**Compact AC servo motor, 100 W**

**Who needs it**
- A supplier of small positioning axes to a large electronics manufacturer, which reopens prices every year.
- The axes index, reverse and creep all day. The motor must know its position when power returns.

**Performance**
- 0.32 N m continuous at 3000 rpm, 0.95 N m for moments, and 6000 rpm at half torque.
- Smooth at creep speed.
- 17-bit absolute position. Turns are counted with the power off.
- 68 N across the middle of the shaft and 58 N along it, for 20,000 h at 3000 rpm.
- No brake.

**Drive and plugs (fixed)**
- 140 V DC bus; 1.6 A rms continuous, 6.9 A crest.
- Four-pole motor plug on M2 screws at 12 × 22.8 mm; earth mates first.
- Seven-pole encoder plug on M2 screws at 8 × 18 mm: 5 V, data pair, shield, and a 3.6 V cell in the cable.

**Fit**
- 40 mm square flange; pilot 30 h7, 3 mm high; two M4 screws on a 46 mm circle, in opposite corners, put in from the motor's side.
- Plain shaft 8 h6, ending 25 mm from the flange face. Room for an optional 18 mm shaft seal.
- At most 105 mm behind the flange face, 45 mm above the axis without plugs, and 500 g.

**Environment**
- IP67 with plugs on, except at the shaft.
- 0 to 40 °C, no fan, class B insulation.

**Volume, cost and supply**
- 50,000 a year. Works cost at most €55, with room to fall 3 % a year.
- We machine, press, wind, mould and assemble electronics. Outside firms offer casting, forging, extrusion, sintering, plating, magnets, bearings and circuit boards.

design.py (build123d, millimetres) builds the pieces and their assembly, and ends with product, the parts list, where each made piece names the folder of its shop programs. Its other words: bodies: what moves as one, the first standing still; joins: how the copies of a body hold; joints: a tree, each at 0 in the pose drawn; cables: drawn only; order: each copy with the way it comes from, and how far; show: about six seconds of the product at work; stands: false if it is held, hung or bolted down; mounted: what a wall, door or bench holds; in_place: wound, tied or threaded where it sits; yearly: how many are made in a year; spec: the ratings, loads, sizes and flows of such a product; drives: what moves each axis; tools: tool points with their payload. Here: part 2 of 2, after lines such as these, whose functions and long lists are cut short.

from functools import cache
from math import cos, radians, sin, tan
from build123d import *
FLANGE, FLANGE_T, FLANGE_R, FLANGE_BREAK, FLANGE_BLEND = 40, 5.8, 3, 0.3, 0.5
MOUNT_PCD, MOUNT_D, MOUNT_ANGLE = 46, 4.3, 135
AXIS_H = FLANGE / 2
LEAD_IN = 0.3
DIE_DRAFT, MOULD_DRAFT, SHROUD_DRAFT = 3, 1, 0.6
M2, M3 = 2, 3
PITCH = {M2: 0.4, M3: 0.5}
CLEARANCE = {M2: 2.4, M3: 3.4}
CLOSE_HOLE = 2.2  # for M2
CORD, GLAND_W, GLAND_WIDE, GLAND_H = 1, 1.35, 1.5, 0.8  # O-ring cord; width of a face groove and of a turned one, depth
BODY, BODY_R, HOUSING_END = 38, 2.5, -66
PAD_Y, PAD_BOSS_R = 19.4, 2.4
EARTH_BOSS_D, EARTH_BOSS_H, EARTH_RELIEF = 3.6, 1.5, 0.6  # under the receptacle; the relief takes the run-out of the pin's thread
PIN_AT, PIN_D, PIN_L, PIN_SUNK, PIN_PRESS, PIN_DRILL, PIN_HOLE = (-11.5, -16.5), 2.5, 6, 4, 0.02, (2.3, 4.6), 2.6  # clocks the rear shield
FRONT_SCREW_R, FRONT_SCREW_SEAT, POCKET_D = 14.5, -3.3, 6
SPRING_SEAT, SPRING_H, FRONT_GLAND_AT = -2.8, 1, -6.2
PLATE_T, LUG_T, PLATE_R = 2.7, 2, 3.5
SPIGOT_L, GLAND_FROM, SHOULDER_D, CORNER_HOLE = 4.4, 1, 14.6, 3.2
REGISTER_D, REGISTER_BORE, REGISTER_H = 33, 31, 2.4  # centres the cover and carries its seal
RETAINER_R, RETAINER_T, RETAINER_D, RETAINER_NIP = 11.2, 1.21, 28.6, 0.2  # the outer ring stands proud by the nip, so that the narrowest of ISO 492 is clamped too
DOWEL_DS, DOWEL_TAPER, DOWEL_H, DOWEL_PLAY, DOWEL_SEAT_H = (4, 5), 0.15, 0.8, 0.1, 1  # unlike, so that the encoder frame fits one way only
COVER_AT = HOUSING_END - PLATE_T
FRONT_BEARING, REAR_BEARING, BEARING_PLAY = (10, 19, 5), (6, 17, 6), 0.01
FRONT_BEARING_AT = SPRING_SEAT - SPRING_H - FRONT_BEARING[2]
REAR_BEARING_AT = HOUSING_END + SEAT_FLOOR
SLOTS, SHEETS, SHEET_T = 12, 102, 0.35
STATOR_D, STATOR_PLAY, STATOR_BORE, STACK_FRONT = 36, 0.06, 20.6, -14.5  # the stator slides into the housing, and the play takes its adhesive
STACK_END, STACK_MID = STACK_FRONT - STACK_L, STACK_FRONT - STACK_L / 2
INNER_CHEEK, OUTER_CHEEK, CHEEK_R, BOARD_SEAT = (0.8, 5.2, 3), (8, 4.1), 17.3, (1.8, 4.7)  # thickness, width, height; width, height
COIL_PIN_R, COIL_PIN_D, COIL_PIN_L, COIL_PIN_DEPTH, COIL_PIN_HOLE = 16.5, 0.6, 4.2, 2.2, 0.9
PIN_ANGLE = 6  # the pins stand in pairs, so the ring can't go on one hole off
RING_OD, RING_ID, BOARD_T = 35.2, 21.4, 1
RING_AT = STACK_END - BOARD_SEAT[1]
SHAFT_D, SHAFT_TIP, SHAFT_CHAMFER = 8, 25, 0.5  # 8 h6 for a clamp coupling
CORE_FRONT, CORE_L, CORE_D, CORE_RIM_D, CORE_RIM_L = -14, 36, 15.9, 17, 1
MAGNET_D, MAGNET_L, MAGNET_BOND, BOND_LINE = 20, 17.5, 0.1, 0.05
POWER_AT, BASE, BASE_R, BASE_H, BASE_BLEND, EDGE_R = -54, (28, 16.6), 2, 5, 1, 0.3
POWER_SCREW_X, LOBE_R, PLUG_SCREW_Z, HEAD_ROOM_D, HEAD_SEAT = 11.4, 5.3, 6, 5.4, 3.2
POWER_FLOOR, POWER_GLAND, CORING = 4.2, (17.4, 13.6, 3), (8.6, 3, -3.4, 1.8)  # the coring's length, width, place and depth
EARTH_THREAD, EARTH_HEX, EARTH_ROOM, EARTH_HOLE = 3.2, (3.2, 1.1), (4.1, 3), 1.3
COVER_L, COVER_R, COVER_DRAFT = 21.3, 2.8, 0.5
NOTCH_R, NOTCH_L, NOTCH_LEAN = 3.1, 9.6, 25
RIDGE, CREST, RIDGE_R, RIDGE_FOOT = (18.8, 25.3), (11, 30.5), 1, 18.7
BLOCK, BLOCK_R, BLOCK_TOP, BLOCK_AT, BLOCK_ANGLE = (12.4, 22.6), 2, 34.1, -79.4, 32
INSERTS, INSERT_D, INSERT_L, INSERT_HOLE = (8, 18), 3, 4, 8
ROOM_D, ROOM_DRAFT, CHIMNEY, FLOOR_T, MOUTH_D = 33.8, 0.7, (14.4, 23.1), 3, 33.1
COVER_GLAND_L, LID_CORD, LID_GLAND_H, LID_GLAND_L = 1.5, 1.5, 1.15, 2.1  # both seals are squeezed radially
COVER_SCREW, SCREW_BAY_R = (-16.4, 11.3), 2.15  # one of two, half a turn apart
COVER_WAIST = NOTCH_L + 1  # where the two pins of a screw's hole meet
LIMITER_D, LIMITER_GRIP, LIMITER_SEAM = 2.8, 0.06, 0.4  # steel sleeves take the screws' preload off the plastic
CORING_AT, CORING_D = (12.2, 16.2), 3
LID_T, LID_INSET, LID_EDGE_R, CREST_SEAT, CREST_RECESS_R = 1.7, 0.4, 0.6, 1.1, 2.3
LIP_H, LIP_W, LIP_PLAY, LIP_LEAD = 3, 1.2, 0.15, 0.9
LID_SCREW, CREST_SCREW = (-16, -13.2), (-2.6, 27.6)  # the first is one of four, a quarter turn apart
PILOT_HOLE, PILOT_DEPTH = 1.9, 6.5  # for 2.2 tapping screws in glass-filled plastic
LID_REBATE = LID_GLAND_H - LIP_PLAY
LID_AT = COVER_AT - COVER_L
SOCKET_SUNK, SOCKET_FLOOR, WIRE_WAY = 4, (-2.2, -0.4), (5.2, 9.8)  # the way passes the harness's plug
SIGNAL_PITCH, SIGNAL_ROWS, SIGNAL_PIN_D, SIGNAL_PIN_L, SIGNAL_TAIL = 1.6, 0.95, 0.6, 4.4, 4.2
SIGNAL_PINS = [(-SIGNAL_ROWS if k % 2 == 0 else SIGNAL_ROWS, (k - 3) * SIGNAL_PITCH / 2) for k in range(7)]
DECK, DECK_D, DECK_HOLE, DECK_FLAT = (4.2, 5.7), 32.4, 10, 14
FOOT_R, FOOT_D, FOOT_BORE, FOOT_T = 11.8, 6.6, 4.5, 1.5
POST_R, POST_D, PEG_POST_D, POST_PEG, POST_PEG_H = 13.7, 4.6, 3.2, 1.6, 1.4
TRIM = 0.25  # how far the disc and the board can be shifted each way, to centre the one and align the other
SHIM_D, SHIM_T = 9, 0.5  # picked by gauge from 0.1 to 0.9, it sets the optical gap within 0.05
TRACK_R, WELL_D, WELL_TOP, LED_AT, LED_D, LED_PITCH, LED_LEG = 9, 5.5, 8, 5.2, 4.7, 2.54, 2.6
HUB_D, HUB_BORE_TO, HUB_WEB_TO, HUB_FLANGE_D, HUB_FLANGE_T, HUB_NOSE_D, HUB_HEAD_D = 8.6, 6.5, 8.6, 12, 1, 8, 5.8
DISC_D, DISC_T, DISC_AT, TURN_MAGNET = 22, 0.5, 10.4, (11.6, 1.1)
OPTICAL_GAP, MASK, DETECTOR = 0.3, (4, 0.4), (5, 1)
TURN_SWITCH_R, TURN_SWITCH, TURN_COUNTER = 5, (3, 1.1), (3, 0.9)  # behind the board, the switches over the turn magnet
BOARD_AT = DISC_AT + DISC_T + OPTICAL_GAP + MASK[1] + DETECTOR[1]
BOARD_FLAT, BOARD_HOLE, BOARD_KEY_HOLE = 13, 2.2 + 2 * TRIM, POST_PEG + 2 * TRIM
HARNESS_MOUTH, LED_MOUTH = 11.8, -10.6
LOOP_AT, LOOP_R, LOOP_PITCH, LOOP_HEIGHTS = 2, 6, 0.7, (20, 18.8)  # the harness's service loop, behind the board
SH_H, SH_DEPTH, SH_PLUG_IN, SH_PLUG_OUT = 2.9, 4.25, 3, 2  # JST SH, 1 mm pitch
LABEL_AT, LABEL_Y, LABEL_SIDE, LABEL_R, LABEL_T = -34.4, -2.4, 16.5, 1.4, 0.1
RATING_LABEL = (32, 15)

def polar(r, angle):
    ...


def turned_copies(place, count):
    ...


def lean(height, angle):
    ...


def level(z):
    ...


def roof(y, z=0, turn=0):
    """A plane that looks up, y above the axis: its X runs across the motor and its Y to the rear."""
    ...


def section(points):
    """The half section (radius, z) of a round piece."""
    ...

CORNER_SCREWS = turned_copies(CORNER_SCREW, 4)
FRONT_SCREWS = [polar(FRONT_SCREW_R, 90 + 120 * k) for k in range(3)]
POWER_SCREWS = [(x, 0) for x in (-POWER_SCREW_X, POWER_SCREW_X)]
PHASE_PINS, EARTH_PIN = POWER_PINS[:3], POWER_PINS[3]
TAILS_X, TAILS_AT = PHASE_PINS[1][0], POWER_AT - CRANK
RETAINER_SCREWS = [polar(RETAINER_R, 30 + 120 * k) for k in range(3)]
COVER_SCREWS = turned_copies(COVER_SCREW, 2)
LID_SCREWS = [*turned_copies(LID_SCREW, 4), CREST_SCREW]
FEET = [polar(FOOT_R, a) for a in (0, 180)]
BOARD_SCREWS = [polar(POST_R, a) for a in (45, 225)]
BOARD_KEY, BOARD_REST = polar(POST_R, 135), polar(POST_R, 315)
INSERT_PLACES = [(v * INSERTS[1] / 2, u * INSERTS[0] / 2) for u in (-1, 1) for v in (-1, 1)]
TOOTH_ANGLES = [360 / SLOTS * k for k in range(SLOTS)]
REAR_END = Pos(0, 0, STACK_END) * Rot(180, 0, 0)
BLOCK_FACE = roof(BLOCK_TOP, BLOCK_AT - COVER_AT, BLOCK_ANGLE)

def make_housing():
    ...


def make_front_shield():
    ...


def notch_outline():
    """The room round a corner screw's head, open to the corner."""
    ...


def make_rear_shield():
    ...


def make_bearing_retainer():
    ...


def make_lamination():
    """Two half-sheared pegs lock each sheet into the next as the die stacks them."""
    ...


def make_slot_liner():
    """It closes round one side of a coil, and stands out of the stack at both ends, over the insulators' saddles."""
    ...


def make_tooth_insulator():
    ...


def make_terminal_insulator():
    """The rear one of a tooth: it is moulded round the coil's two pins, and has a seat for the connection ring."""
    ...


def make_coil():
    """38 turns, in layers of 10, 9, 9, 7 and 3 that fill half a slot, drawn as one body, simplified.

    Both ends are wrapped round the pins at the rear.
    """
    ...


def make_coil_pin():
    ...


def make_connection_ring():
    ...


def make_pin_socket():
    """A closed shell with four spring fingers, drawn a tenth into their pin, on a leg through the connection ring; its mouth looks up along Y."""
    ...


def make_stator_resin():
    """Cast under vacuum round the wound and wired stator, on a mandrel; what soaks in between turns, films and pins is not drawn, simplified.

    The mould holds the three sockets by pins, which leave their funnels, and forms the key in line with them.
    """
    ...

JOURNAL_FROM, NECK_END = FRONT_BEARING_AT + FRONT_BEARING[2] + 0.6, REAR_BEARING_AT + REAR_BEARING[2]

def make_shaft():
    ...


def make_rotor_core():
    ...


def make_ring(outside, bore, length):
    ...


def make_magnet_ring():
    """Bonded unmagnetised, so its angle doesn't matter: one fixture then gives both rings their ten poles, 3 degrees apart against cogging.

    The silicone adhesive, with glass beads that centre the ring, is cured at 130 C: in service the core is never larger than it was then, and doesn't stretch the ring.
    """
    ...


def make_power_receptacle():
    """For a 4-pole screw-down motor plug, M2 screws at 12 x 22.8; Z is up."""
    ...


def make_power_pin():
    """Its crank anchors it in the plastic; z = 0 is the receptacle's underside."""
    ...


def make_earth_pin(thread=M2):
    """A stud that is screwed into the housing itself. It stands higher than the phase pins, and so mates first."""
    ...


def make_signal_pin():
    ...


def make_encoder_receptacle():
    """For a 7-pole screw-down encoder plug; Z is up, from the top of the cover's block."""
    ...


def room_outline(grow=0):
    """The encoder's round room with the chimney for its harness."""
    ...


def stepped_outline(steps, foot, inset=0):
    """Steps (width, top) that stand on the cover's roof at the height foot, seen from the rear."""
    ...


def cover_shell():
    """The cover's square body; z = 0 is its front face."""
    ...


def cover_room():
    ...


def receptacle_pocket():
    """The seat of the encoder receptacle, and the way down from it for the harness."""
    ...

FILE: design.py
def make_encoder_cover():
    with BuildPart() as cover:
        add(cover_shell())
        with BuildSketch():
            with PolarLocations(0, 4):
                add(notch_outline())
        extrude(amount=-NOTCH_L, taper=MOULD_DRAFT, mode=Mode.SUBTRACT)
        extrude(stepped_outline([RIDGE], RIDGE_FOOT), COVER_L, dir=(0, 0, -1))
        extrude(stepped_outline([RIDGE, CREST], RIDGE_FOOT).moved(Pos(0, 0, -COVER_L)), BLOCK_AT - LID_AT, dir=(0, 0, 1))
        with BuildSketch(BLOCK_FACE):
            RectangleRounded(BLOCK[1], BLOCK[0], BLOCK_R)
        extrude(amount=BODY / 2 - 0.5 - BLOCK_TOP, taper=-SHROUD_DRAFT)
        fillet(cover.edges().group_by(Axis.Y)[-1], EDGE_R)
        split(bisect_by=level(0), keep=Keep.BOTTOM)
        split(bisect_by=level(-COVER_L), keep=Keep.TOP)
        add([cover_room(), receptacle_pocket()], mode=Mode.SUBTRACT)
        with Locations(BLOCK_FACE), Locations(*INSERT_PLACES):
            Hole(INSERT_D / 2, INSERT_HOLE)
        with BuildSketch(level(-COVER_WAIST)) as waists:
            with Locations(*COVER_SCREWS):
                Circle((LIMITER_D - LIMITER_GRIP) / 2)
        extrude(amount=COVER_WAIST, taper=-SHROUD_DRAFT, mode=Mode.SUBTRACT)
        extrude(waists.sketch, COVER_WAIST - COVER_L, taper=-SHROUD_DRAFT, mode=Mode.SUBTRACT)
        # Front mouth, which passes over the finished encoder, and the rebate for its seal
        mouth, gland = MOUTH_D / 2, REGISTER_D / 2 + GLAND_H
        revolve(section([(0, 0), (gland + LEAD_IN, 0), (gland, -LEAD_IN), (gland, -COVER_GLAND_L), (mouth, -COVER_GLAND_L), (mouth, -FLOOR_T), (0, -FLOOR_T)]), Axis.Z, mode=Mode.SUBTRACT)
        # Rear rim: rebate for the lid's seal with its lead-in, pilot holes and cored corners
        extrude(room_outline(LID_REBATE).moved(Pos(0, 0, -COVER_L)), LID_GLAND_L, mode=Mode.SUBTRACT)
        extrude(room_outline(LID_REBATE + lean(LEAD_IN, 30)).moved(Pos(0, 0, -COVER_L)), LEAD_IN + 0.1, taper=30, mode=Mode.SUBTRACT)
        with BuildSketch(level(-COVER_L)):
            with Locations(*LID_SCREWS):
                Circle(PILOT_HOLE / 2)
        extrude(amount=PILOT_DEPTH, mode=Mode.SUBTRACT)
        with BuildSketch(level(-COVER_L)):
            with Locations(*turned_copies(CORING_AT, 2)):
                Circle(CORING_D / 2)
        extrude(amount=COVER_L - NOTCH_L - FLOOR_T, taper=MOULD_DRAFT, mode=Mode.SUBTRACT)
    return cover.part


def make_encoder_lid():
    """z = 0 is the face that lies on the cover."""
    with BuildPart() as lid:
        with BuildSketch():
            RectangleRounded(BODY - 2 * LID_INSET, BODY - 2 * LID_INSET, COVER_R - LID_INSET)
            add(stepped_outline([RIDGE, CREST], BODY / 2 - LID_INSET, LID_INSET))
        extrude(amount=-LID_T)
        fillet(lid.edges().group_by(Axis.Z)[0], LID_EDGE_R)
        with BuildSketch(level(-CREST_SEAT)):
            with Locations(CREST_SCREW):
                Circle(CREST_RECESS_R)
            with Locations((CREST_SCREW[0] + CREST_RECESS_R, CREST_SCREW[1])):
                Rectangle(CREST[0], CREST[0], align=(Align.MAX, Align.MIN))
            with Locations((CREST_SCREW[0], CREST_SCREW[1] - CREST_RECESS_R)):
                Rectangle(CREST[0], CREST[0], align=(Align.MAX, Align.MIN))
        extrude(amount=-LID_T, mode=Mode.SUBTRACT)
        # Bays for the heads of the cover's two screws
        with BuildSketch():
            with Locations(*turned_copies((COVER_SCREW[0] - SCREW_BAY_R, COVER_SCREW[1]), 2)):
                SlotCenterToCenter(2 * SCREW_BAY_R, 2 * SCREW_BAY_R)
        extrude(amount=-LID_T, mode=Mode.SUBTRACT)
        # Lip that centres the lid, and whose lead-in squeezes the seal into the cover's rebate
        extrude(room_outline(-LIP_PLAY), LIP_H - LIP_LEAD)
        extrude(room_outline(-LIP_PLAY).moved(Pos(0, 0, LIP_H - LIP_LEAD)), LIP_LEAD, taper=30)
        extrude(room_outline(-LIP_PLAY - LIP_W), LIP_H, mode=Mode.SUBTRACT)
        with Locations(*LID_SCREWS):
            Hole(CLEARANCE[M2] / 2)
    return lid.part


def make_lid_seal():
    """Moulded to the rebate's keyhole outline, so that it lies in its hollow corners by itself."""
    return make_laid_o_ring(room_outline(LID_REBATE - LID_GLAND_H / 2), LID_CORD)


def make_encoder_frame():
    """A deck on two dowelled feet, with a well for the LED and four posts for the board, one with a loose peg that keys it; Z points to the rear."""
    with BuildPart() as frame:
        with BuildSketch(level(DECK[0])):
            Circle(DECK_D / 2)
            with Locations((0, -DECK_FLAT)):
                Rectangle(DECK_D, DECK_D, align=(Align.CENTER, Align.MAX), mode=Mode.SUBTRACT)
        extrude(amount=DECK[1] - DECK[0], taper=MOULD_DRAFT)
        with BuildSketch(level(DECK[0])):
            with Locations(*FEET):
                Circle(FOOT_D / 2)
        extrude(amount=-DECK[0], taper=MOULD_DRAFT)
        for (x, y), d in zip(FEET, DOWEL_DS):
            with Locations((-x, y, -DOWEL_H / 2)):
                Cone((d - DOWEL_TAPER) / 2, d / 2, DOWEL_H)
        with BuildSketch(level(DECK[1])):
            with Locations(*BOARD_SCREWS):
                Circle(POST_D / 2)
            with Locations(BOARD_KEY, BOARD_REST):
                Circle(PEG_POST_D / 2)
        extrude(amount=BOARD_AT - DECK[1], taper=MOULD_DRAFT)
        with Locations((*BOARD_KEY, BOARD_AT + POST_PEG_H / 2)):
            Cone(POST_PEG / 2, POST_PEG / 2 - DOWEL_TAPER, POST_PEG_H)
        with BuildSketch(level(DECK[1])):
            with Locations((0, -TRACK_R)):
                Circle(WELL_D / 2 + 1)
        extrude(amount=WELL_TOP - DECK[1], taper=MOULD_DRAFT)
        with Locations((0, -TRACK_R, WELL_TOP)):
            CounterBoreHole(LED_PITCH / 2 + 0.5, WELL_D / 2, WELL_TOP - LED_AT)
        Hole(DECK_HOLE / 2)
        with BuildSketch(level(FOOT_T)):
            with Locations(*FEET):
                Circle(FOOT_BORE / 2)
        extrude(amount=DECK[1] - FOOT_T, taper=-MOULD_DRAFT, mode=Mode.SUBTRACT)
        with Locations(*FEET):
            Hole(CLOSE_HOLE / 2)
        with Locations(*[(x, y, BOARD_AT) for x, y in BOARD_SCREWS]):
            Hole(PILOT_HOLE / 2, PILOT_DEPTH)
    return frame.part


HUB_FOOT, HUB_TOP = COVER_AT - REAR_BEARING_AT + SHIM_T, DISC_AT + DISC_T + TURN_MAGNET[1]


def make_encoder_hub():
    """Its screw draws it against the shim and the rear bearing's inner ring; Z points to the rear."""
    bore, body, flange, nose, c = REAR_BEARING[0] / 2, HUB_D / 2, HUB_FLANGE_D / 2, HUB_NOSE_D / 2, LEAD_IN
    with BuildPart() as hub:
        revolve(section([(bore + c, HUB_FOOT), (body, HUB_FOOT), (body, DISC_AT - HUB_FLANGE_T), (flange, DISC_AT - HUB_FLANGE_T), (flange, DISC_AT), (nose, DISC_AT),
                         (nose, HUB_TOP - c), (nose - c, HUB_TOP), (HUB_HEAD_D / 2, HUB_TOP), (HUB_HEAD_D / 2, HUB_WEB_TO), (CLEARANCE[M3] / 2, HUB_WEB_TO),
                         (CLEARANCE[M3] / 2, HUB_BORE_TO), (bore, HUB_BORE_TO), (bore, HUB_FOOT + c)]), Axis.Z)
    return hub.part


def make_encoder_board():
    with BuildPart() as board:
        with BuildSketch():
            Circle(DECK_D / 2)
            Rectangle(2 * DECK_D, 2 * BOARD_FLAT, mode=Mode.INTERSECT)
            with Locations(*BOARD_SCREWS):
                Circle(BOARD_HOLE / 2, mode=Mode.SUBTRACT)
            with Locations(BOARD_KEY):
                Circle(BOARD_KEY_HOLE / 2, mode=Mode.SUBTRACT)
        extrude(amount=BOARD_T)
    return board.part


# ---------------------------------------------------------------- bought parts

def make_cap_screw(d, length, head, key):
    """ISO 4762."""
    tip, edge = 0.12 * d, 0.08 * d
    with BuildPart() as screw:
        revolve(section([(0, -length), (d / 2 - tip, -length), (d / 2, tip - length), (d / 2, 0), (head / 2, 0), (head / 2, 0.9 * d), (head / 2 - edge, d), (0, d)]), Axis.Z)
        with BuildSketch(level(d)):
            RegularPolygon(key / 2, 6, major_radius=False)
        extrude(amount=-0.55 * d, mode=Mode.SUBTRACT)
    return screw.part


def make_pan_screw(d, length, head, height, point):
    """ISO 7045 and ISO 7049, with a cross recess; point is (tip diameter, length)."""
    with BuildPart() as screw:
        with BuildSketch(Plane.XZ):
            with BuildLine():
                Polyline((0.3 * head, height), (0, height), (0, -length), (point[0] / 2, -length), (d / 2, point[1] - length), (d / 2, 0), (head / 2, 0), (head / 2, height / 2))
                RadiusArc((head / 2, height / 2), (0.3 * head, height), -0.3 * head)
            make_face()
        revolve(axis=Axis.Z)
        for turn in (0, 90):
            with BuildSketch(Plane.XZ.rotated((0, 0, turn))):
                Polygon((-0.27 * head, height), (-0.3, 0.4 * height), (0.3, 0.4 * height), (0.27 * head, height), align=None)
            extrude(amount=0.25, both=True, mode=Mode.SUBTRACT)
    return screw.part


def race(bore, outside):
    """The inner ring's outside radius, and the radii of the balls' path and of a ball."""
    depth = (outside - bore) / 2
    return bore / 2 + 0.32 * depth, bore / 2 + depth / 2, 0.26 * depth


def make_inner_ring(bore, outside, width):
    land, path, ball = race(bore, outside)
    with BuildPart() as ring:
        add(make_ring(2 * land, bore, width))
        chamfer(ring.edges().filter_by(GeomType.CIRCLE).sort_by(SortBy.RADIUS)[:2], LEAD_IN)
        with Locations((0, 0, width / 2)):
            Torus(path, ball + 0.02, mode=Mode.SUBTRACT)
    return ring.part


def make_outer_ring(bore, outside, width):
    """The seals stand back from the faces; the balls are drawn as one ring with it."""
    land, path, ball = race(bore, outside)
    lip, rim, r, c = land + 0.05, 2 * path - land, outside / 2, LEAD_IN
    with BuildPart() as ring:
        revolve(section([(lip, c), (rim, c), (rim, 0), (r - c, 0), (r, c), (r, width - c), (r - c, width), (rim, width), (rim, width - c), (lip, width - c)]), Axis.Z)
        with Locations((0, 0, width / 2)):
            Torus(path, ball)
    return ring.part


def make_wave_washer():
    """Three waves and a gap at a crest, where both ends bear: it springs open and clings in the seat. It is squeezed by 1.2, and drawn 0.1 into the seat's floor and into the bearing."""
    thickness, height, seat = 0.25, SPRING_H + 0.2, (FRONT_BEARING[1] + BEARING_PLAY) / 2
    rims = [Edge.make_spline([Vector(*polar(r, a), (height - thickness) * (1 + cos(radians(3 * a))) / 2 - 0.1) for a in range(5, 360, 10)]) for r in (seat - 1.4, seat)]
    with BuildPart() as washer:
        add(Solid.extrude(Face.make_surface_from_curves(*rims), (0, 0, thickness)))
    return washer.part


def make_o_ring(bore):
    with BuildPart() as ring:
        Torus((bore + CORD) / 2, CORD / 2)
    return ring.part


def make_laid_o_ring(outline, cord):
    """A ring of round cord along an outline that is not round."""
    path = outline.wire()
    with BuildPart() as ring:
        with BuildSketch(Plane(path @ 0, z_dir=path % 0)):
            Circle(cord / 2)
        sweep(path=path)
    return ring.part


def make_insert():
    with BuildPart() as insert:
        Cylinder(INSERT_D / 2, INSERT_L, align=(Align.CENTER, Align.CENTER, Align.MAX))
        Hole(M2 / 2)
    return insert.part


def make_cover_sleeve():
    """Its open seam lets it give as it is pressed in, which the glass-filled cover can't."""
    with BuildPart() as sleeve:
        add(make_ring(LIMITER_D, CLOSE_HOLE, COVER_L))
        Box(LIMITER_SEAM, LIMITER_D, COVER_L, align=(Align.CENTER, Align.MIN, Align.MIN), mode=Mode.SUBTRACT)
    return sleeve.part


def make_led():
    """TO-46 can with a collimating lens."""
    with BuildPart() as led:
        Cylinder(WELL_D / 2 - 0.05, 0.4, align=(Align.CENTER, Align.CENTER, Align.MIN))
        Cylinder(LED_D / 2, 4.4, align=(Align.CENTER, Align.CENTER, Align.MIN))
        fillet(led.edges().sort_by(Axis.Z)[-1], 1.4)
        with GridLocations(LED_PITCH, 0, 2, 1):
            Cylinder(0.22, LED_LEG, align=(Align.CENTER, Align.CENTER, Align.MAX))
    return led.part


def make_tile(side, thickness):
    with BuildPart() as tile:
        Box(side, side, thickness, align=(Align.CENTER, Align.CENTER, Align.MAX))
    return tile.part


def make_sh_socket(poles):
    """Side entry; its mouth is at y = 0 and looks toward +Y."""
    with BuildPart() as socket:
        Box(poles + 2, SH_DEPTH, SH_H, align=(Align.CENTER, Align.MAX, Align.MIN))
        with Locations((0, 0, SH_H / 2)):
            Box(poles + 1.1, SH_PLUG_IN, 2, align=(Align.CENTER, Align.MAX, Align.CENTER), mode=Mode.SUBTRACT)
        with Locations((poles / 2, 0, SH_H / 2 + 1)):
            Box(0.6, SH_PLUG_IN, 0.5, align=(Align.CENTER, Align.MAX, Align.CENTER), mode=Mode.SUBTRACT)
    return socket.part


def make_sh_plug(poles):
    with BuildPart() as plug:
        with Locations((0, 0, SH_H / 2)):
            Box(poles + 1.1, SH_PLUG_IN, 2, align=(Align.CENTER, Align.MAX, Align.CENTER))
            Box(poles + 2, SH_PLUG_OUT, 2.6, align=(Align.CENTER, Align.MIN, Align.CENTER))
        with Locations((poles / 2, 0, SH_H / 2 + 1)):
            Box(0.5, SH_PLUG_IN, 0.4, align=(Align.CENTER, Align.MAX, Align.CENTER))
    return plug.part


def make_dowel_pin():
    """ISO 2338."""
    with BuildPart() as pin:
        Cylinder(PIN_D / 2, PIN_L, align=(Align.CENTER, Align.CENTER, Align.MIN))
        chamfer(pin.edges().filter_by(GeomType.CIRCLE), PIN_D / 10)
    return pin.part


def make_warning_label():
    with BuildPart() as label:
        with BuildSketch() as triangle:
            RegularPolygon(LABEL_SIDE / 3 ** 0.5, 3, rotation=90)
            fillet(triangle.vertices(), LABEL_R)
        extrude(amount=LABEL_T)
    return label.part


def make_rating_label():
    with BuildPart() as label:
        with BuildSketch():
            RectangleRounded(*RATING_LABEL, 1)
        extrude(amount=LABEL_T)
    return label.part


# ---------------------------------------------------------------- places

MOTOR = Plane(origin=(0, 0, AXIS_H), x_dir=(0, 1, 0), z_dir=(1, 0, 0)).location
REARWARD = Rot(0, 180, 0)
ENCODER = MOTOR * Pos(0, 0, COVER_AT) * REARWARD
BOARD_TOP = ENCODER * Pos(0, 0, BOARD_AT + BOARD_T)
POWER = MOTOR * roof(PAD_Y, POWER_AT).location
SIGNAL = MOTOR * Pos(0, 0, COVER_AT) * BLOCK_FACE.location
TEETH = [MOTOR * Rot(0, 0, a) for a in TOOTH_ANGLES]
HARNESS, LED_LEAD = BOARD_TOP * Pos(0, HARNESS_MOUTH), BOARD_TOP * Pos(0, LED_MOUTH) * Rot(0, 0, 180)


def side(way, y, z):
    return MOTOR * Plane(origin=(way * BODY / 2, y, z), x_dir=(0, 0, -way), z_dir=(way, 0, 0)).location


if __name__ == "__main__":
    lamination, liner, coil, coil_pin = make_lamination(), make_slot_liner(), make_coil(), make_coil_pin()
    insulator, terminal_insulator = make_tooth_insulator(), make_terminal_insulator()
    magnet, power_pin, signal_pin, insert = make_magnet_ring(), make_power_pin(), make_signal_pin(), make_insert()
    cap_6, cap_8, long_cap = make_cap_screw(M3, 6, 5.5, 2.5), make_cap_screw(M3, 8, 5.5, 2.5), make_cap_screw(M2, 25, 3.8, 1.5)
    pan, limiter, pin_socket = make_pan_screw(M2, 6, 4, 1.6, (1.5, 0.24)), make_cover_sleeve(), make_pin_socket()
    tapping, turn_switch = make_pan_screw(2.2, 6.5, 4.2, 1.83, (0.4, 1.76)), make_tile(*TURN_SWITCH)
    assembly = Compound(children=[
        MOTOR * make_housing(),  # Housing-1
        MOTOR * make_front_shield(),  # Front shield-1
        *[MOTOR * Pos(x, y, FRONT_SCREW_SEAT) * cap_6 for x, y in FRONT_SCREWS],  # Front screw
        MOTOR * Pos(0, 0, FRONT_GLAND_AT - GLAND_WIDE / 2) * make_o_ring(22),  # Front seal-1
        MOTOR * Pos(0, 0, HOUSING_END + GLAND_FROM + GLAND_WIDE / 2) * make_o_ring(34),  # Rear seal-1
        MOTOR * Pos(0, 0, SPRING_SEAT - SPRING_H) * make_wave_washer(),  # Wave washer-1
        MOTOR * Pos(0, 0, HOUSING_END) * make_rear_shield(),  # Rear shield-1
        MOTOR * Pos(*PIN_AT, HOUSING_END + PIN_SUNK - PIN_L) * make_dowel_pin(),  # Dowel pin-1
        *[MOTOR * Pos(x, y, HOUSING_END - LUG_T) * REARWARD * cap_8 for x, y in CORNER_SCREWS],  # Corner screw
        MOTOR * Pos(0, 0, NECK_END) * make_bearing_retainer(),  # Bearing retainer-1
        *[MOTOR * Pos(x, y, NECK_END + RETAINER_T) * pan for x, y in RETAINER_SCREWS],  # Retainer screw
        MOTOR * Pos(0, 0, FRONT_BEARING_AT) * make_outer_ring(*FRONT_BEARING),  # Front bearing outer ring-1
        MOTOR * Pos(0, 0, FRONT_BEARING_AT) * make_inner_ring(*FRONT_BEARING),  # Front bearing inner ring-1
        MOTOR * Pos(0, 0, REAR_BEARING_AT) * make_outer_ring(*REAR_BEARING),  # Rear bearing outer ring-1
        MOTOR * Pos(0, 0, REAR_BEARING_AT) * make_inner_ring(*REAR_BEARING),  # Rear bearing inner ring-1
        *[tooth * Pos(0, 0, STACK_END + k * SHEET_T) * lamination for tooth in TEETH for k in range(SHEETS)],  # Lamination
        *[tooth * Pos(0, 0, STACK_MID) * Rot(turn, 0, 0) * liner for tooth in TEETH for turn in (0, 180)],  # Slot liner
        *[tooth * Pos(0, 0, STACK_FRONT) * insulator for tooth in TEETH],  # Tooth insulator
        *[tooth * REAR_END * terminal_insulator for tooth in TEETH],  # Terminal insulator
        *[tooth * Pos(*polar(COIL_PIN_R, a), STACK_END - OUTER_CHEEK[1] + COIL_PIN_DEPTH) * REARWARD * coil_pin for tooth in TEETH for a in (-PIN_ANGLE, PIN_ANGLE)],  # Coil pin
        *[tooth * Pos(0, 0, STACK_MID) * coil for tooth in TEETH],  # Coil
        MOTOR * Pos(0, 0, RING_AT) * REARWARD * make_connection_ring(),  # Connection ring-1
        *[MOTOR * Pos(x, 0, TAILS_AT) * pin_socket for x, _ in PHASE_PINS],  # Pin socket
        MOTOR * make_stator_resin(),  # Stator resin-1
        MOTOR * make_shaft(),  # Shaft-1
        MOTOR * Pos(0, 0, CORE_FRONT) * make_rotor_core(),  # Rotor core-1
        *[MOTOR * Pos(0, 0, CORE_FRONT - CORE_RIM_L - (k + 1) * MAGNET_L) * magnet for k in range(2)],  # Magnet ring
        POWER * make_power_receptacle(),  # Power receptacle-1
        POWER * Pos(0, 0, GLAND_H / 2) * make_laid_o_ring(RectangleRounded(*POWER_GLAND), CORD),  # Receptacle seal-1
        *[POWER * Pos(x, y) * power_pin for x, y in PHASE_PINS],  # Power pin
        POWER * Pos(*EARTH_PIN, EARTH_BOSS_H) * make_earth_pin(),  # Earth pin-1
        *[POWER * Pos(x, y, HEAD_SEAT) * pan for x, y in POWER_SCREWS],  # Receptacle screw
        MOTOR * Pos(0, 0, COVER_AT) * make_encoder_cover(),  # Encoder cover-1
        ENCODER * Pos(0, 0, COVER_GLAND_L / 2) * make_o_ring(REGISTER_D),  # Cover seal-1
        *[MOTOR * Pos(x, y, LID_AT) * limiter for x, y in COVER_SCREWS],  # Cover sleeve
        *[MOTOR * Pos(x, y, LID_AT) * REARWARD * long_cap for x, y in COVER_SCREWS],  # Cover screw
        *[SIGNAL * Pos(x, y) * insert for x, y in INSERT_PLACES],  # Insert
        SIGNAL * make_encoder_receptacle(),  # Encoder receptacle-1
        *[SIGNAL * Pos(v, u, SOCKET_FLOOR[1]) * signal_pin for u, v in SIGNAL_PINS],  # Signal pin
        ENCODER * make_encoder_frame(),  # Encoder frame-1
        *[ENCODER * Pos(x, y, FOOT_T) * pan for x, y in FEET],  # Frame screw
        ENCODER * Pos(0, -TRACK_R, LED_AT) * make_led(),  # LED-1
        ENCODER * Pos(0, 0, HUB_FOOT - SHIM_T) * make_ring(SHIM_D, REAR_BEARING[0] + BOND_LINE, SHIM_T),  # Hub shim-1
        ENCODER * make_encoder_hub(),  # Encoder hub-1
        ENCODER * Pos(0, 0, HUB_WEB_TO) * cap_8,  # Hub screw-1
        ENCODER * Pos(0, 0, DISC_AT) * make_ring(DISC_D, HUB_NOSE_D + 2 * TRIM, DISC_T),  # Code disc-1
        ENCODER * Pos(0, 0, DISC_AT + DISC_T) * make_ring(TURN_MAGNET[0], HUB_NOSE_D + 2 * BOND_LINE, TURN_MAGNET[1]),  # Turn magnet-1
        ENCODER * Pos(0, 0, BOARD_AT) * make_encoder_board(),  # Encoder board-1
        ENCODER * Pos(0, -TRACK_R, BOARD_AT) * make_tile(*DETECTOR),  # Photodiode array-1
        ENCODER * Pos(0, -TRACK_R, BOARD_AT - DETECTOR[1]) * make_tile(*MASK),  # Mask-1
        *[BOARD_TOP * Pos(x, y) * tapping for x, y in BOARD_SCREWS],  # Board screw
        *[BOARD_TOP * Rot(0, 0, a) * Pos(TURN_SWITCH_R, 0, TURN_SWITCH[1]) * turn_switch for a in (0, 90)],  # Turn switch
        BOARD_TOP * Pos(-TURN_SWITCH_R, 0, TURN_COUNTER[1]) * make_tile(*TURN_COUNTER),  # Turn counter-1
        HARNESS * make_sh_socket(7),  # Harness socket-1
        HARNESS * make_sh_plug(7),  # Harness plug-1
        LED_LEAD * make_sh_socket(2),  # LED socket-1
        LED_LEAD * make_sh_plug(2),  # LED plug-1
        MOTOR * Pos(0, 0, LID_AT) * make_encoder_lid(),  # Encoder lid-1
        MOTOR * Pos(0, 0, LID_AT + LID_GLAND_L - LID_CORD / 2) * make_lid_seal(),  # Lid seal-1
        *[MOTOR * Pos(*place, LID_AT - (CREST_SEAT if place == CREST_SCREW else LID_T)) * REARWARD * tapping for place in LID_SCREWS],  # Lid screw
        side(-1, LABEL_Y, LABEL_AT) * make_warning_label(),  # Warning label-1
        side(1, 0, LABEL_AT) * make_rating_label(),  # Rating label-1
    ])


def copies(name, count, first=1):
    return [f"{name}-{k}" for k in range(first, first + count)]


def point(place, x=0, y=0, z=0):
    return [round(v, 2) for v in (place * Pos(x, y, z)).position]


def heading(place, x, y, z):
    return [round(v, 4) for v in (place * Pos(x, y, z)).position - place.position]


FRONT, REAR, UP, DOWN = [1, 0, 0], [-1, 0, 0], [0, 0, 1], [0, 0, -1]
STACKS = [copies("Lamination", SHEETS, k * SHEETS + 1) for k in range(SLOTS)]
WELDS = range(SHEETS // 8, SHEETS, SHEETS // 4)  # four pulsed-laser spots in the groove of each outer seam


def put(names, way=None, travel=15):
    return {"put": [names] if isinstance(names, str) else names, **({"from": way, "travel": travel} if way else {})}


def segment_steps(k):
    """The liners' flaps are folded shut after winding."""
    return [put(STACKS[k][0]), *[put(sheet, FRONT, 3) for sheet in STACKS[k][1:]], put(f"Tooth insulator-{k + 1}", FRONT, 5), put(f"@terminal {k + 1}", REAR, 5),
            *[put(liner, heading(TEETH[k], 0, way, 0), 5) for liner, way in zip(copies("Slot liner", 2, 2 * k + 1), (1, -1))], {"put": [f"Coil-{k + 1}"], "in_place": "wound"}]


def onto_seam(name, k):
    """Segments meet square to their seam, rib into groove; k is the first tooth that comes."""
    return put(name, heading(TEETH[k], *polar(1, 90 - 180 / SLOTS), 0), 12)


def segment_joins(k):
    """The strip's varnish bonds the interlocked sheets, and the resin fixes liners and insulators."""
    # The whole stack is bonded in the housing, centred on a mandrel and cured at 80 C; only the end sheets are listed
    stack, coil, rear = STACKS[k], f"Coil-{k + 1}", f"Terminal insulator-{k + 1}"
    return [*[[a, b, "glue"] for a, b in zip(stack, stack[1:])], *[[stack[n], STACKS[k - 1][n], "weld"] for n in WELDS],
            [stack[-1], "Housing-1", "glue"], [stack[0], "Housing-1", "glue"], [f"Tooth insulator-{k + 1}", stack[-1], "glue"], [rear, stack[0], "glue"], [coil, rear, "tie"],
            *[[part, coil, "glue"] for part in (*copies("Slot liner", 2, 2 * k + 1), "Stator resin-1")],
            *[[other, pin, how] for pin in copies("Coil pin", 2, 2 * k + 1) for other, how in ((rear, "overmould"), (coil, "solder"), ("Connection ring-1", "solder"))]]


def wire(d, finish, *points):
    return {"d": d, "finish": finish, "through": [["frame", *p] for p in points]}


def signal_lead(k, finish):
    """About 75 long: it is plugged in with the cover held off, and its slack is laid in a loop behind the board before the lid goes on."""
    u, v = SIGNAL_PINS[-1 - k]
    pole, (high, low), plug = 3 - k, LOOP_HEIGHTS, BOARD_AT + BOARD_T + SH_H / 2
    x, r, back, turn = -pole * LOOP_PITCH, LOOP_R + pole * LOOP_PITCH, HARNESS_MOUTH + SH_PLUG_OUT, (low - plug) / 2
    return wire(0.6, finish, [point(SIGNAL, v, u, SOCKET_FLOOR[1] - SIGNAL_TAIL), DOWN], [point(SIGNAL, v, u, CHIMNEY[1] - BLOCK_TOP), DOWN],
                [point(ENCODER, x, CHIMNEY[1] - 3, high - 3), REAR], [point(ENCODER, x, CHIMNEY[1] - 6, high), DOWN],
                [point(ENCODER, -r, LOOP_AT, high), DOWN], [point(ENCODER, 0, LOOP_AT - r, (high + low) / 2), heading(ENCODER, 1, 0, 0)], [point(ENCODER, r, LOOP_AT, low), UP],
                [point(ENCODER, pole, back, low), UP], [point(ENCODER, pole, back + turn, low - turn), FRONT], [point(ENCODER, pole, back, plug), DOWN])


def led_lead(way, finish):
    low, high, edge = LED_AT - LED_LEG + 0.2, BOARD_AT + BOARD_T + SH_H / 2, -DECK_FLAT - 1.2
    return wire(0.6, finish, [point(ENCODER, way * LED_PITCH / 2, -TRACK_R, low), DOWN], [point(ENCODER, way, edge + 2.4, low), DOWN], [point(ENCODER, way, edge, low + 2.4), REAR],
                [point(ENCODER, way / 2, edge, high - 2.4), REAR], [point(ENCODER, way / 2, LED_MOUTH - SH_PLUG_OUT, high), UP])


def made(folder, material, finish, **more):
    return {"folder": folder, "material": material, "finish": finish, **more}


def bought(name, finish, material=None, grams=None, **more):
    return {"bought": name, "finish": finish, **({"material": material, "grams": grams} if material else {}), **more}


product = {
    "name": "100 W AC servo motor, 40 mm flange, absolute encoder",
    "yearly": 50000,
    "pieces": {
        "Housing": made("housing", "aluminium A380", "cast aluminium"),
        "Front shield": made("front_shield", "aluminium A380", "aluminium"),
        "Rear shield": made("rear_shield", "aluminium A380", "cast aluminium"),
        "Bearing retainer": made("bearing_retainer", "steel DC01", "zinc steel"),
        "Lamination": made("lamination", "electrical steel M270-35A", "steel"),
        "Slot liner": made("slot_liner", "PET", "white plastic", set=True),
        "Tooth insulator": made("tooth_insulator", "PA6-GF30 V0", "black plastic"),
        "Terminal insulator": made("terminal_insulator", "PA6-GF30 V0", "black plastic"),
        "Coil pin": made("coil_pin", "brass C260", "tin"),
        "Connection ring": made("connection_ring", "FR4", "green plastic"),
        "Shaft": made("shaft", "steel C45", "steel"),
        "Rotor core": made("rotor_core", "free-cutting steel 11SMnPb30", "steel"),
        "Power receptacle": made("power_receptacle", "PBT-GF30 V0", "black plastic"),
        "Power pin": made("power_pin", "brass C260", "gold"),
        "Earth pin": made("earth_pin", "brass C260", "gold", threads=[{"male": True, "d": M2, "pitch": PITCH[M2], "from": [0, 0, 0], "to": [0, 0, -EARTH_THREAD]}]),
        "Signal pin": made("signal_pin", "brass C260", "gold"),
        "Encoder cover": made("encoder_cover", "PBT-GF30 V0", "black plastic"),
        "Encoder lid": made("encoder_lid", "PBT-GF30 V0", "black plastic"),
        "Lid seal": made("lid_seal", "rubber NBR", "black rubber"),
        "Encoder receptacle": made("encoder_receptacle", "PBT-GF30 V0", "black plastic"),
        "Encoder frame": made("encoder_frame", "PPS-GF40", "black plastic"),
        "Encoder hub": made("encoder_hub", "aluminium 6061-T6", "aluminium"),
        "Encoder board": made("encoder_board", "FR4", "green plastic"),
        "Coil": bought("enamelled copper wire 0.375 mm, grade 2, class 180, 0.42 overall, 38 turns", "copper", "copper", 3.4),
        "Stator resin": bought("filled epoxy potting resin, class F, 1 W/m K", "black plastic", "epoxy", 7),
        "Pin socket": bought("right-angle pin receptacle for 1 mm pins, closed shell, beryllium copper clip, 8 A", "gold", "brass", 0.06, flexible=True),
        "Magnet ring": bought("NdFeB N38SH ring magnet 20 x 16.1 x 17.5, radially oriented, supplied unmagnetised", "nickel", "neodymium", 14.4),
        "Front bearing outer ring": bought("sealed ball bearing 6800, 10 x 19 x 5, dynamic rating at least 1.7 kN", "steel", "bearing steel 100Cr6", 4.1),
        "Front bearing inner ring": bought("sealed ball bearing 6800, 10 x 19 x 5, dynamic rating at least 1.7 kN", "steel", "bearing steel 100Cr6", 1.4),
        "Rear bearing outer ring": bought("ball bearing 606-2RZ, 6 x 17 x 6", "steel", "bearing steel 100Cr6", 4.2),
        "Rear bearing inner ring": bought("ball bearing 606-2RZ, 6 x 17 x 6", "steel", "bearing steel 100Cr6", 1.7),
        "Wave washer": bought("gap-type wave washer that clings in a 19 mm bearing seat, 0.25 thick, 2.2 free, 20 N at 1.0", "blackened steel", "spring steel", 0.15, flexible=True),
        "Front seal": bought("ORING 22x1", "black rubber"),
        "Rear seal": bought("ORING 34x1", "black rubber"),
        "Cover seal": bought("ORING 33x1", "black rubber"),
        "Receptacle seal": bought("O-ring NBR 17 x 1", "black rubber", "rubber NBR", 0.06),
        "Front screw": bought("ISO4762 M3x6", "blackened steel"),
        "Corner screw": bought("ISO4762 M3x8", "blackened steel"),
        "Hub screw": bought("ISO4762 M3x8", "stainless steel"),
        "Retainer screw": bought("ISO7045 M2x6", "zinc steel"),
        "Receptacle screw": bought("ISO7045 M2x6", "nickel"),
        "Cover screw": bought("ISO4762 M2x25", "blackened steel"),
        "Frame screw": bought("ISO7045 M2x6", "zinc steel"),
        "Dowel pin": bought("ISO2338 2.5x6", "steel"),
        "Cover sleeve": bought("split-seam steel compression limiter for M2, 2.8 x 2.2 x 21.3", "zinc steel", "spring steel", 0.4),
        "Hub shim": bought("precision shim ring 6 x 9, graded 0.1 to 0.9 in steps of 0.05", "stainless steel", "stainless steel 304", 0.14),
        "Board screw": bought("TAPPING 2.2x6.5", "zinc steel"),
        "Lid screw": bought("TAPPING 2.2x6.5", "blackened steel"),
        "Insert": bought("INSERT M2x4", "brass"),
        "LED": bought("infrared LED 850 nm 20 mA, TO-46 with lens", "nickel", "steel", 0.3),
        "Code disc": bought("glass code disc 22 x 8.5 x 0.5, three nonius tracks for 17 bits and a centring circle", "clear", "glass", 0.4),

        "Mask": bought("glass reticle 4 x 4 x 0.4 for the code disc", "clear", "glass", 0.02),
        "Turn magnet": bought("bonded NdFeB ring magnet 11.6 x 8.1 x 1.1, diametral", "dark grey plastic", "neodymium", 0.4),
        "Photodiode array": bought("17-bit nonius encoder chip 3.3 V: differential photodiode array, amplifiers, simultaneous sampling, LED control, SPI; optical QFN 5 x 5", "black plastic", "epoxy", 0.06),
        "Turn switch": bought("magnetic latching switch, TMR, senses along the board, switches within 3 mT either way, micropower, SOT-23", "black plastic", "epoxy", 0.02),
        "Turn counter": bought("low-power microcontroller 1.8 to 5.5 V, QFN 3 x 3, programmed to count turns from two switches", "black plastic", "epoxy", 0.02),
        "Harness socket": bought("JST SM07B-SRSS-TB socket", "ivory plastic", "PA6", 0.15),
        "Harness plug": bought("JST SHR-07V-S-B plug", "white plastic", "PA6", 0.1),
        "LED socket": bought("JST SM02B-SRSS-TB socket", "ivory plastic", "PA6", 0.06),
        "LED plug": bought("JST SHR-02V-S-B plug", "white plastic", "PA6", 0.04),
        "Warning label": bought("self-adhesive hot-surface label, ISO 7010 W017", "yellow plastic", "PET", 0.02),
        "Rating label": bought("self-adhesive polyester rating label 32 x 15", "silver plastic", "PET", 0.07),
    },
    "bodies": {
        "frame": ["Housing-1"],
        "rotor": ["Shaft-1", "Rotor core-1", *copies("Magnet ring", 2), "Front bearing inner ring-1", "Rear bearing inner ring-1", "Hub shim-1", "Encoder hub-1", "Hub screw-1", "Code disc-1", "Turn magnet-1"],
    },
    "joins": [
        *[join for k in range(SLOTS) for join in segment_joins(k)],
        ["Rotor core-1", "Shaft-1", "press"], ["Front bearing inner ring-1", "Shaft-1", "press"], ["Rear bearing inner ring-1", "Shaft-1", "press"],
        # Thread sealant closes the front screws' holes, and locks the earth pin and the screws that turn with the shaft or hold its bearing or the cover
        *[[screw, "Housing-1", "glue"] for screw in (*copies("Front screw", 3), "Earth pin-1")], ["Hub screw-1", "Shaft-1", "glue"],
        *[[screw, "Rear shield-1", "glue"] for screw in (*copies("Retainer screw", 3), *copies("Cover screw", 2))],
        ["Dowel pin-1", "Housing-1", "press"], *[[sleeve, "Encoder cover-1", "press"] for sleeve in copies("Cover sleeve", 2)],
        *[[socket, "Connection ring-1", "solder"] for socket in copies("Pin socket", 3)],
        *[[f"Power pin-{k}", f"Pin socket-{k}", "clamp"] for k in (1, 2, 3)],
        *[[magnet, "Rotor core-1", "glue"] for magnet in copies("Magnet ring", 2)],
        *[["Power receptacle-1", pin, "overmould"] for pin in copies("Power pin", 3)],
        *[["Encoder receptacle-1", pin, "overmould"] for pin in copies("Signal pin", 7)],
        *[[insert, "Encoder cover-1", "press"] for insert in copies("Insert", 4)],  # knurled and melted in
        ["Encoder receptacle-1", "Encoder cover-1", "glue"], ["LED-1", "Encoder frame-1", "glue"],
        ["Encoder hub-1", "Shaft-1", "glue"], ["Encoder board-1", "Encoder frame-1", "glue"],  # locked once they are set
        ["Code disc-1", "Encoder hub-1", "glue"], ["Turn magnet-1", "Encoder hub-1", "glue"], ["Mask-1", "Photodiode array-1", "glue"],
        *[[part, "Encoder board-1", "solder"] for part in ("Photodiode array-1", *copies("Turn switch", 2), "Turn counter-1", "Harness socket-1", "LED socket-1")],
        ["Harness plug-1", "Harness socket-1", "press"], ["LED plug-1", "LED socket-1", "press"],  # friction locks that unplug
        ["Warning label-1", "Housing-1", "glue"], ["Rating label-1", "Housing-1", "glue"],
    ],
    "joints": [{"name": "shaft", "type": "hinge", "on": "frame", "moves": "rotor", "at": point(MOTOR), "axis": FRONT}],
    "drives": [{"joint": "shaft", "by": ["Coil-1", "Magnet ring-1"], "rated": 0.32, "peak": 0.95, "speed": 18000, "brake": False}],
    "tools": [{"on": "Shaft-1", "at": point(MOTOR, z=SHAFT_TIP / 2), "payload_kg": 6.9}],
    # Motor rail: three phases from the drive's 140 V bus, 1.6 A rms and 6.9 A at the peak; power pins 1 to 3 plug straight into the potted sockets, connection ring, twelve coils in star.
    # Earth: the long pin is a stud of its own in the housing. No lead lies in the rotor's room.
    # Encoder rail: 5 V, 110 mA from the drive; signal pins, harness, encoder board. The board feeds the LED a regulated current through its own lead and answers on the RS-485 pair; its 3.3 V regulator, line driver and diode are not drawn yet.
    # Backup rail: 3.6 V from the cell in the encoder cable, through the same harness, for the turn switches and their counter.
    # No brake or fan; the fuses, stop circuit, torque-off input and overload protection are in the drive, and a diode on the board keeps the cell from being charged.
    "cables": [
        *[signal_lead(k, f"{colour} plastic") for k, colour in enumerate(("red", "black", "blue", "purple", "orange", "brown", "grey"))],
        led_lead(1, "red plastic"), led_lead(-1, "black plastic"),
    ],
    "order": [
        *[{"group": f"terminal {k + 1}", "steps": [put(copies("Coil pin", 2, 2 * k + 1)), put(f"Terminal insulator-{k + 1}", FRONT, 5)]} for k in range(SLOTS)],
        *[{"group": f"segment {k + 1}", "steps": segment_steps(k)} for k in range(SLOTS)],
        *[{"group": half, "steps": [put(f"@segment {first + 1}"), *[onto_seam(f"@segment {k + 1}", k) for k in range(first + 1, first + SLOTS // 2)]]}
          for half, first in (("upper half", 0), ("lower half", SLOTS // 2))],
        {"group": "wired ring", "steps": [put("Connection ring-1"), put(copies("Pin socket", 3), REAR, 5)]},
        {"group": "stator", "steps": [put("@upper half"), onto_seam("@lower half", SLOTS // 2), put("@wired ring", REAR, 5), {"put": ["Stator resin-1"], "in_place": "poured"}]},
        {"group": "front end", "steps": [put("Front shield-1"), put("Front seal-1", REAR, 8), put("Wave washer-1", REAR, 10)]},
        # The rear bearing is clamped in its shield on the bench, and then pressed on the shaft by its inner ring
        {"group": "rear end", "steps": [put("Rear shield-1"), put("Rear seal-1", FRONT, 6), put(["Rear bearing inner ring-1", "Rear bearing outer ring-1"], FRONT, 10),
                                        put("Bearing retainer-1", FRONT, 5), put(copies("Retainer screw", 3), FRONT, 10)]},
        # The rotor is magnetised and balanced before its bearings go on
        {"group": "rotor", "steps": [put("Shaft-1"), put("Rotor core-1", REAR, 65), put("Magnet ring-1", REAR, 65), put("Magnet ring-2", REAR, 45),
                                     put(["Front bearing inner ring-1", "Front bearing outer ring-1"], FRONT, 40), put("@rear end", REAR, 20)]},
        {"group": "power inlet", "steps": [put(copies("Power pin", 3)), put("Power receptacle-1", DOWN, 12), put("Receptacle seal-1", DOWN, 10)]},
        {"group": "signal inlet", "steps": [put(copies("Signal pin", 7)), put("Encoder receptacle-1", DOWN, 12)]},
        {"group": "cover", "steps": [put("Encoder cover-1"), put(copies("Insert", 4), UP, 6), put(copies("Cover sleeve", 2), REAR, 24), put("@signal inlet", UP, 8)]},
        {"group": "lamp", "steps": [put("Encoder frame-1"), put("LED-1", REAR, 12)]},
        # The mask is aligned on the array under a microscope
        {"group": "reader", "steps": [put("Encoder board-1"), put("Photodiode array-1", FRONT, 4), put("Mask-1", FRONT, 4), put([*copies("Turn switch", 2), "Turn counter-1", "Harness socket-1", "LED socket-1"], REAR, 5)]},
        # The receptacle is plugged in before the stator's adhesive sets, and turns it true within its key's play
        put("Housing-1"), put("Dowel pin-1", REAR, 6), put("Earth pin-1", UP, 6), put("@stator", REAR, 62), put("@power inlet", UP, 12), put(copies("Receptacle screw", 2), UP, 14),
        put("@front end", FRONT, 14), put(copies("Front screw", 3), FRONT, 14), put("@rotor", REAR, 95), put(copies("Corner screw", 4), REAR, 16),
        put("Cover seal-1", REAR, 10), put("@lamp", REAR, 10), put(copies("Frame screw", 2), REAR, 14),
        # Posts, bearing, hub and reader are gauged, and the shim is picked that leaves the optical gap
        put("Hub shim-1", REAR, 16), put("Encoder hub-1", REAR, 16), put("Hub screw-1", REAR, 14),
        # The shaft is turned in its own bearings under a camera, the disc is nudged until its circle runs true within 0.002, and its adhesive is cured by UV
        put("Code disc-1", REAR, 6), put("Turn magnet-1", REAR, 5),
        # The board is shifted on its posts until the live signals are right, and then screwed down
        put("@reader", REAR, 6), put(copies("Board screw", 2), REAR, 10), put("LED plug-1", DOWN, 4), put("Harness plug-1", UP, 4),
        put("@cover", REAR, 22), put(copies("Cover screw", 2), REAR, 28), put("Lid seal-1", REAR, 4), put("Encoder lid-1", REAR, 6), put(copies("Lid screw", 5), REAR, 10),
        put("Warning label-1", [0, -1, 0], 4), put("Rating label-1", [0, 1, 0], 4),
    ],
    "show": [{"move": {"shaft": 90}, "seconds": 0.8}, {"move": {"shaft": 180}, "seconds": 0.8}, {"move": {"shaft": 1080}, "seconds": 2.4, "steady": True}, {"move": {"shaft": 0}, "seconds": 2}],
    "stands": False,
    "mounted": ["Housing-1"],
    "spec": {
        "size": [117, FLANGE, None], "grams": 449, "volts": 100, "watts": 100,
        "ip": 67,  # with both plugs on, and except at the shaft, which has no oil seal
        "mates": [["Housing-1", f"PCD {MOUNT_PCD}"]],
        "loads": [{"on": "Shaft-1", "newtons": 68, "way": DOWN, "at": point(MOTOR, z=SHAFT_TIP / 2)}, {"on": "Shaft-1", "newtons": 58, "way": REAR, "at": point(MOTOR, z=SHAFT_TIP)},
                  {"joint": "shaft", "newton_metres": 0.95}],
    },
}
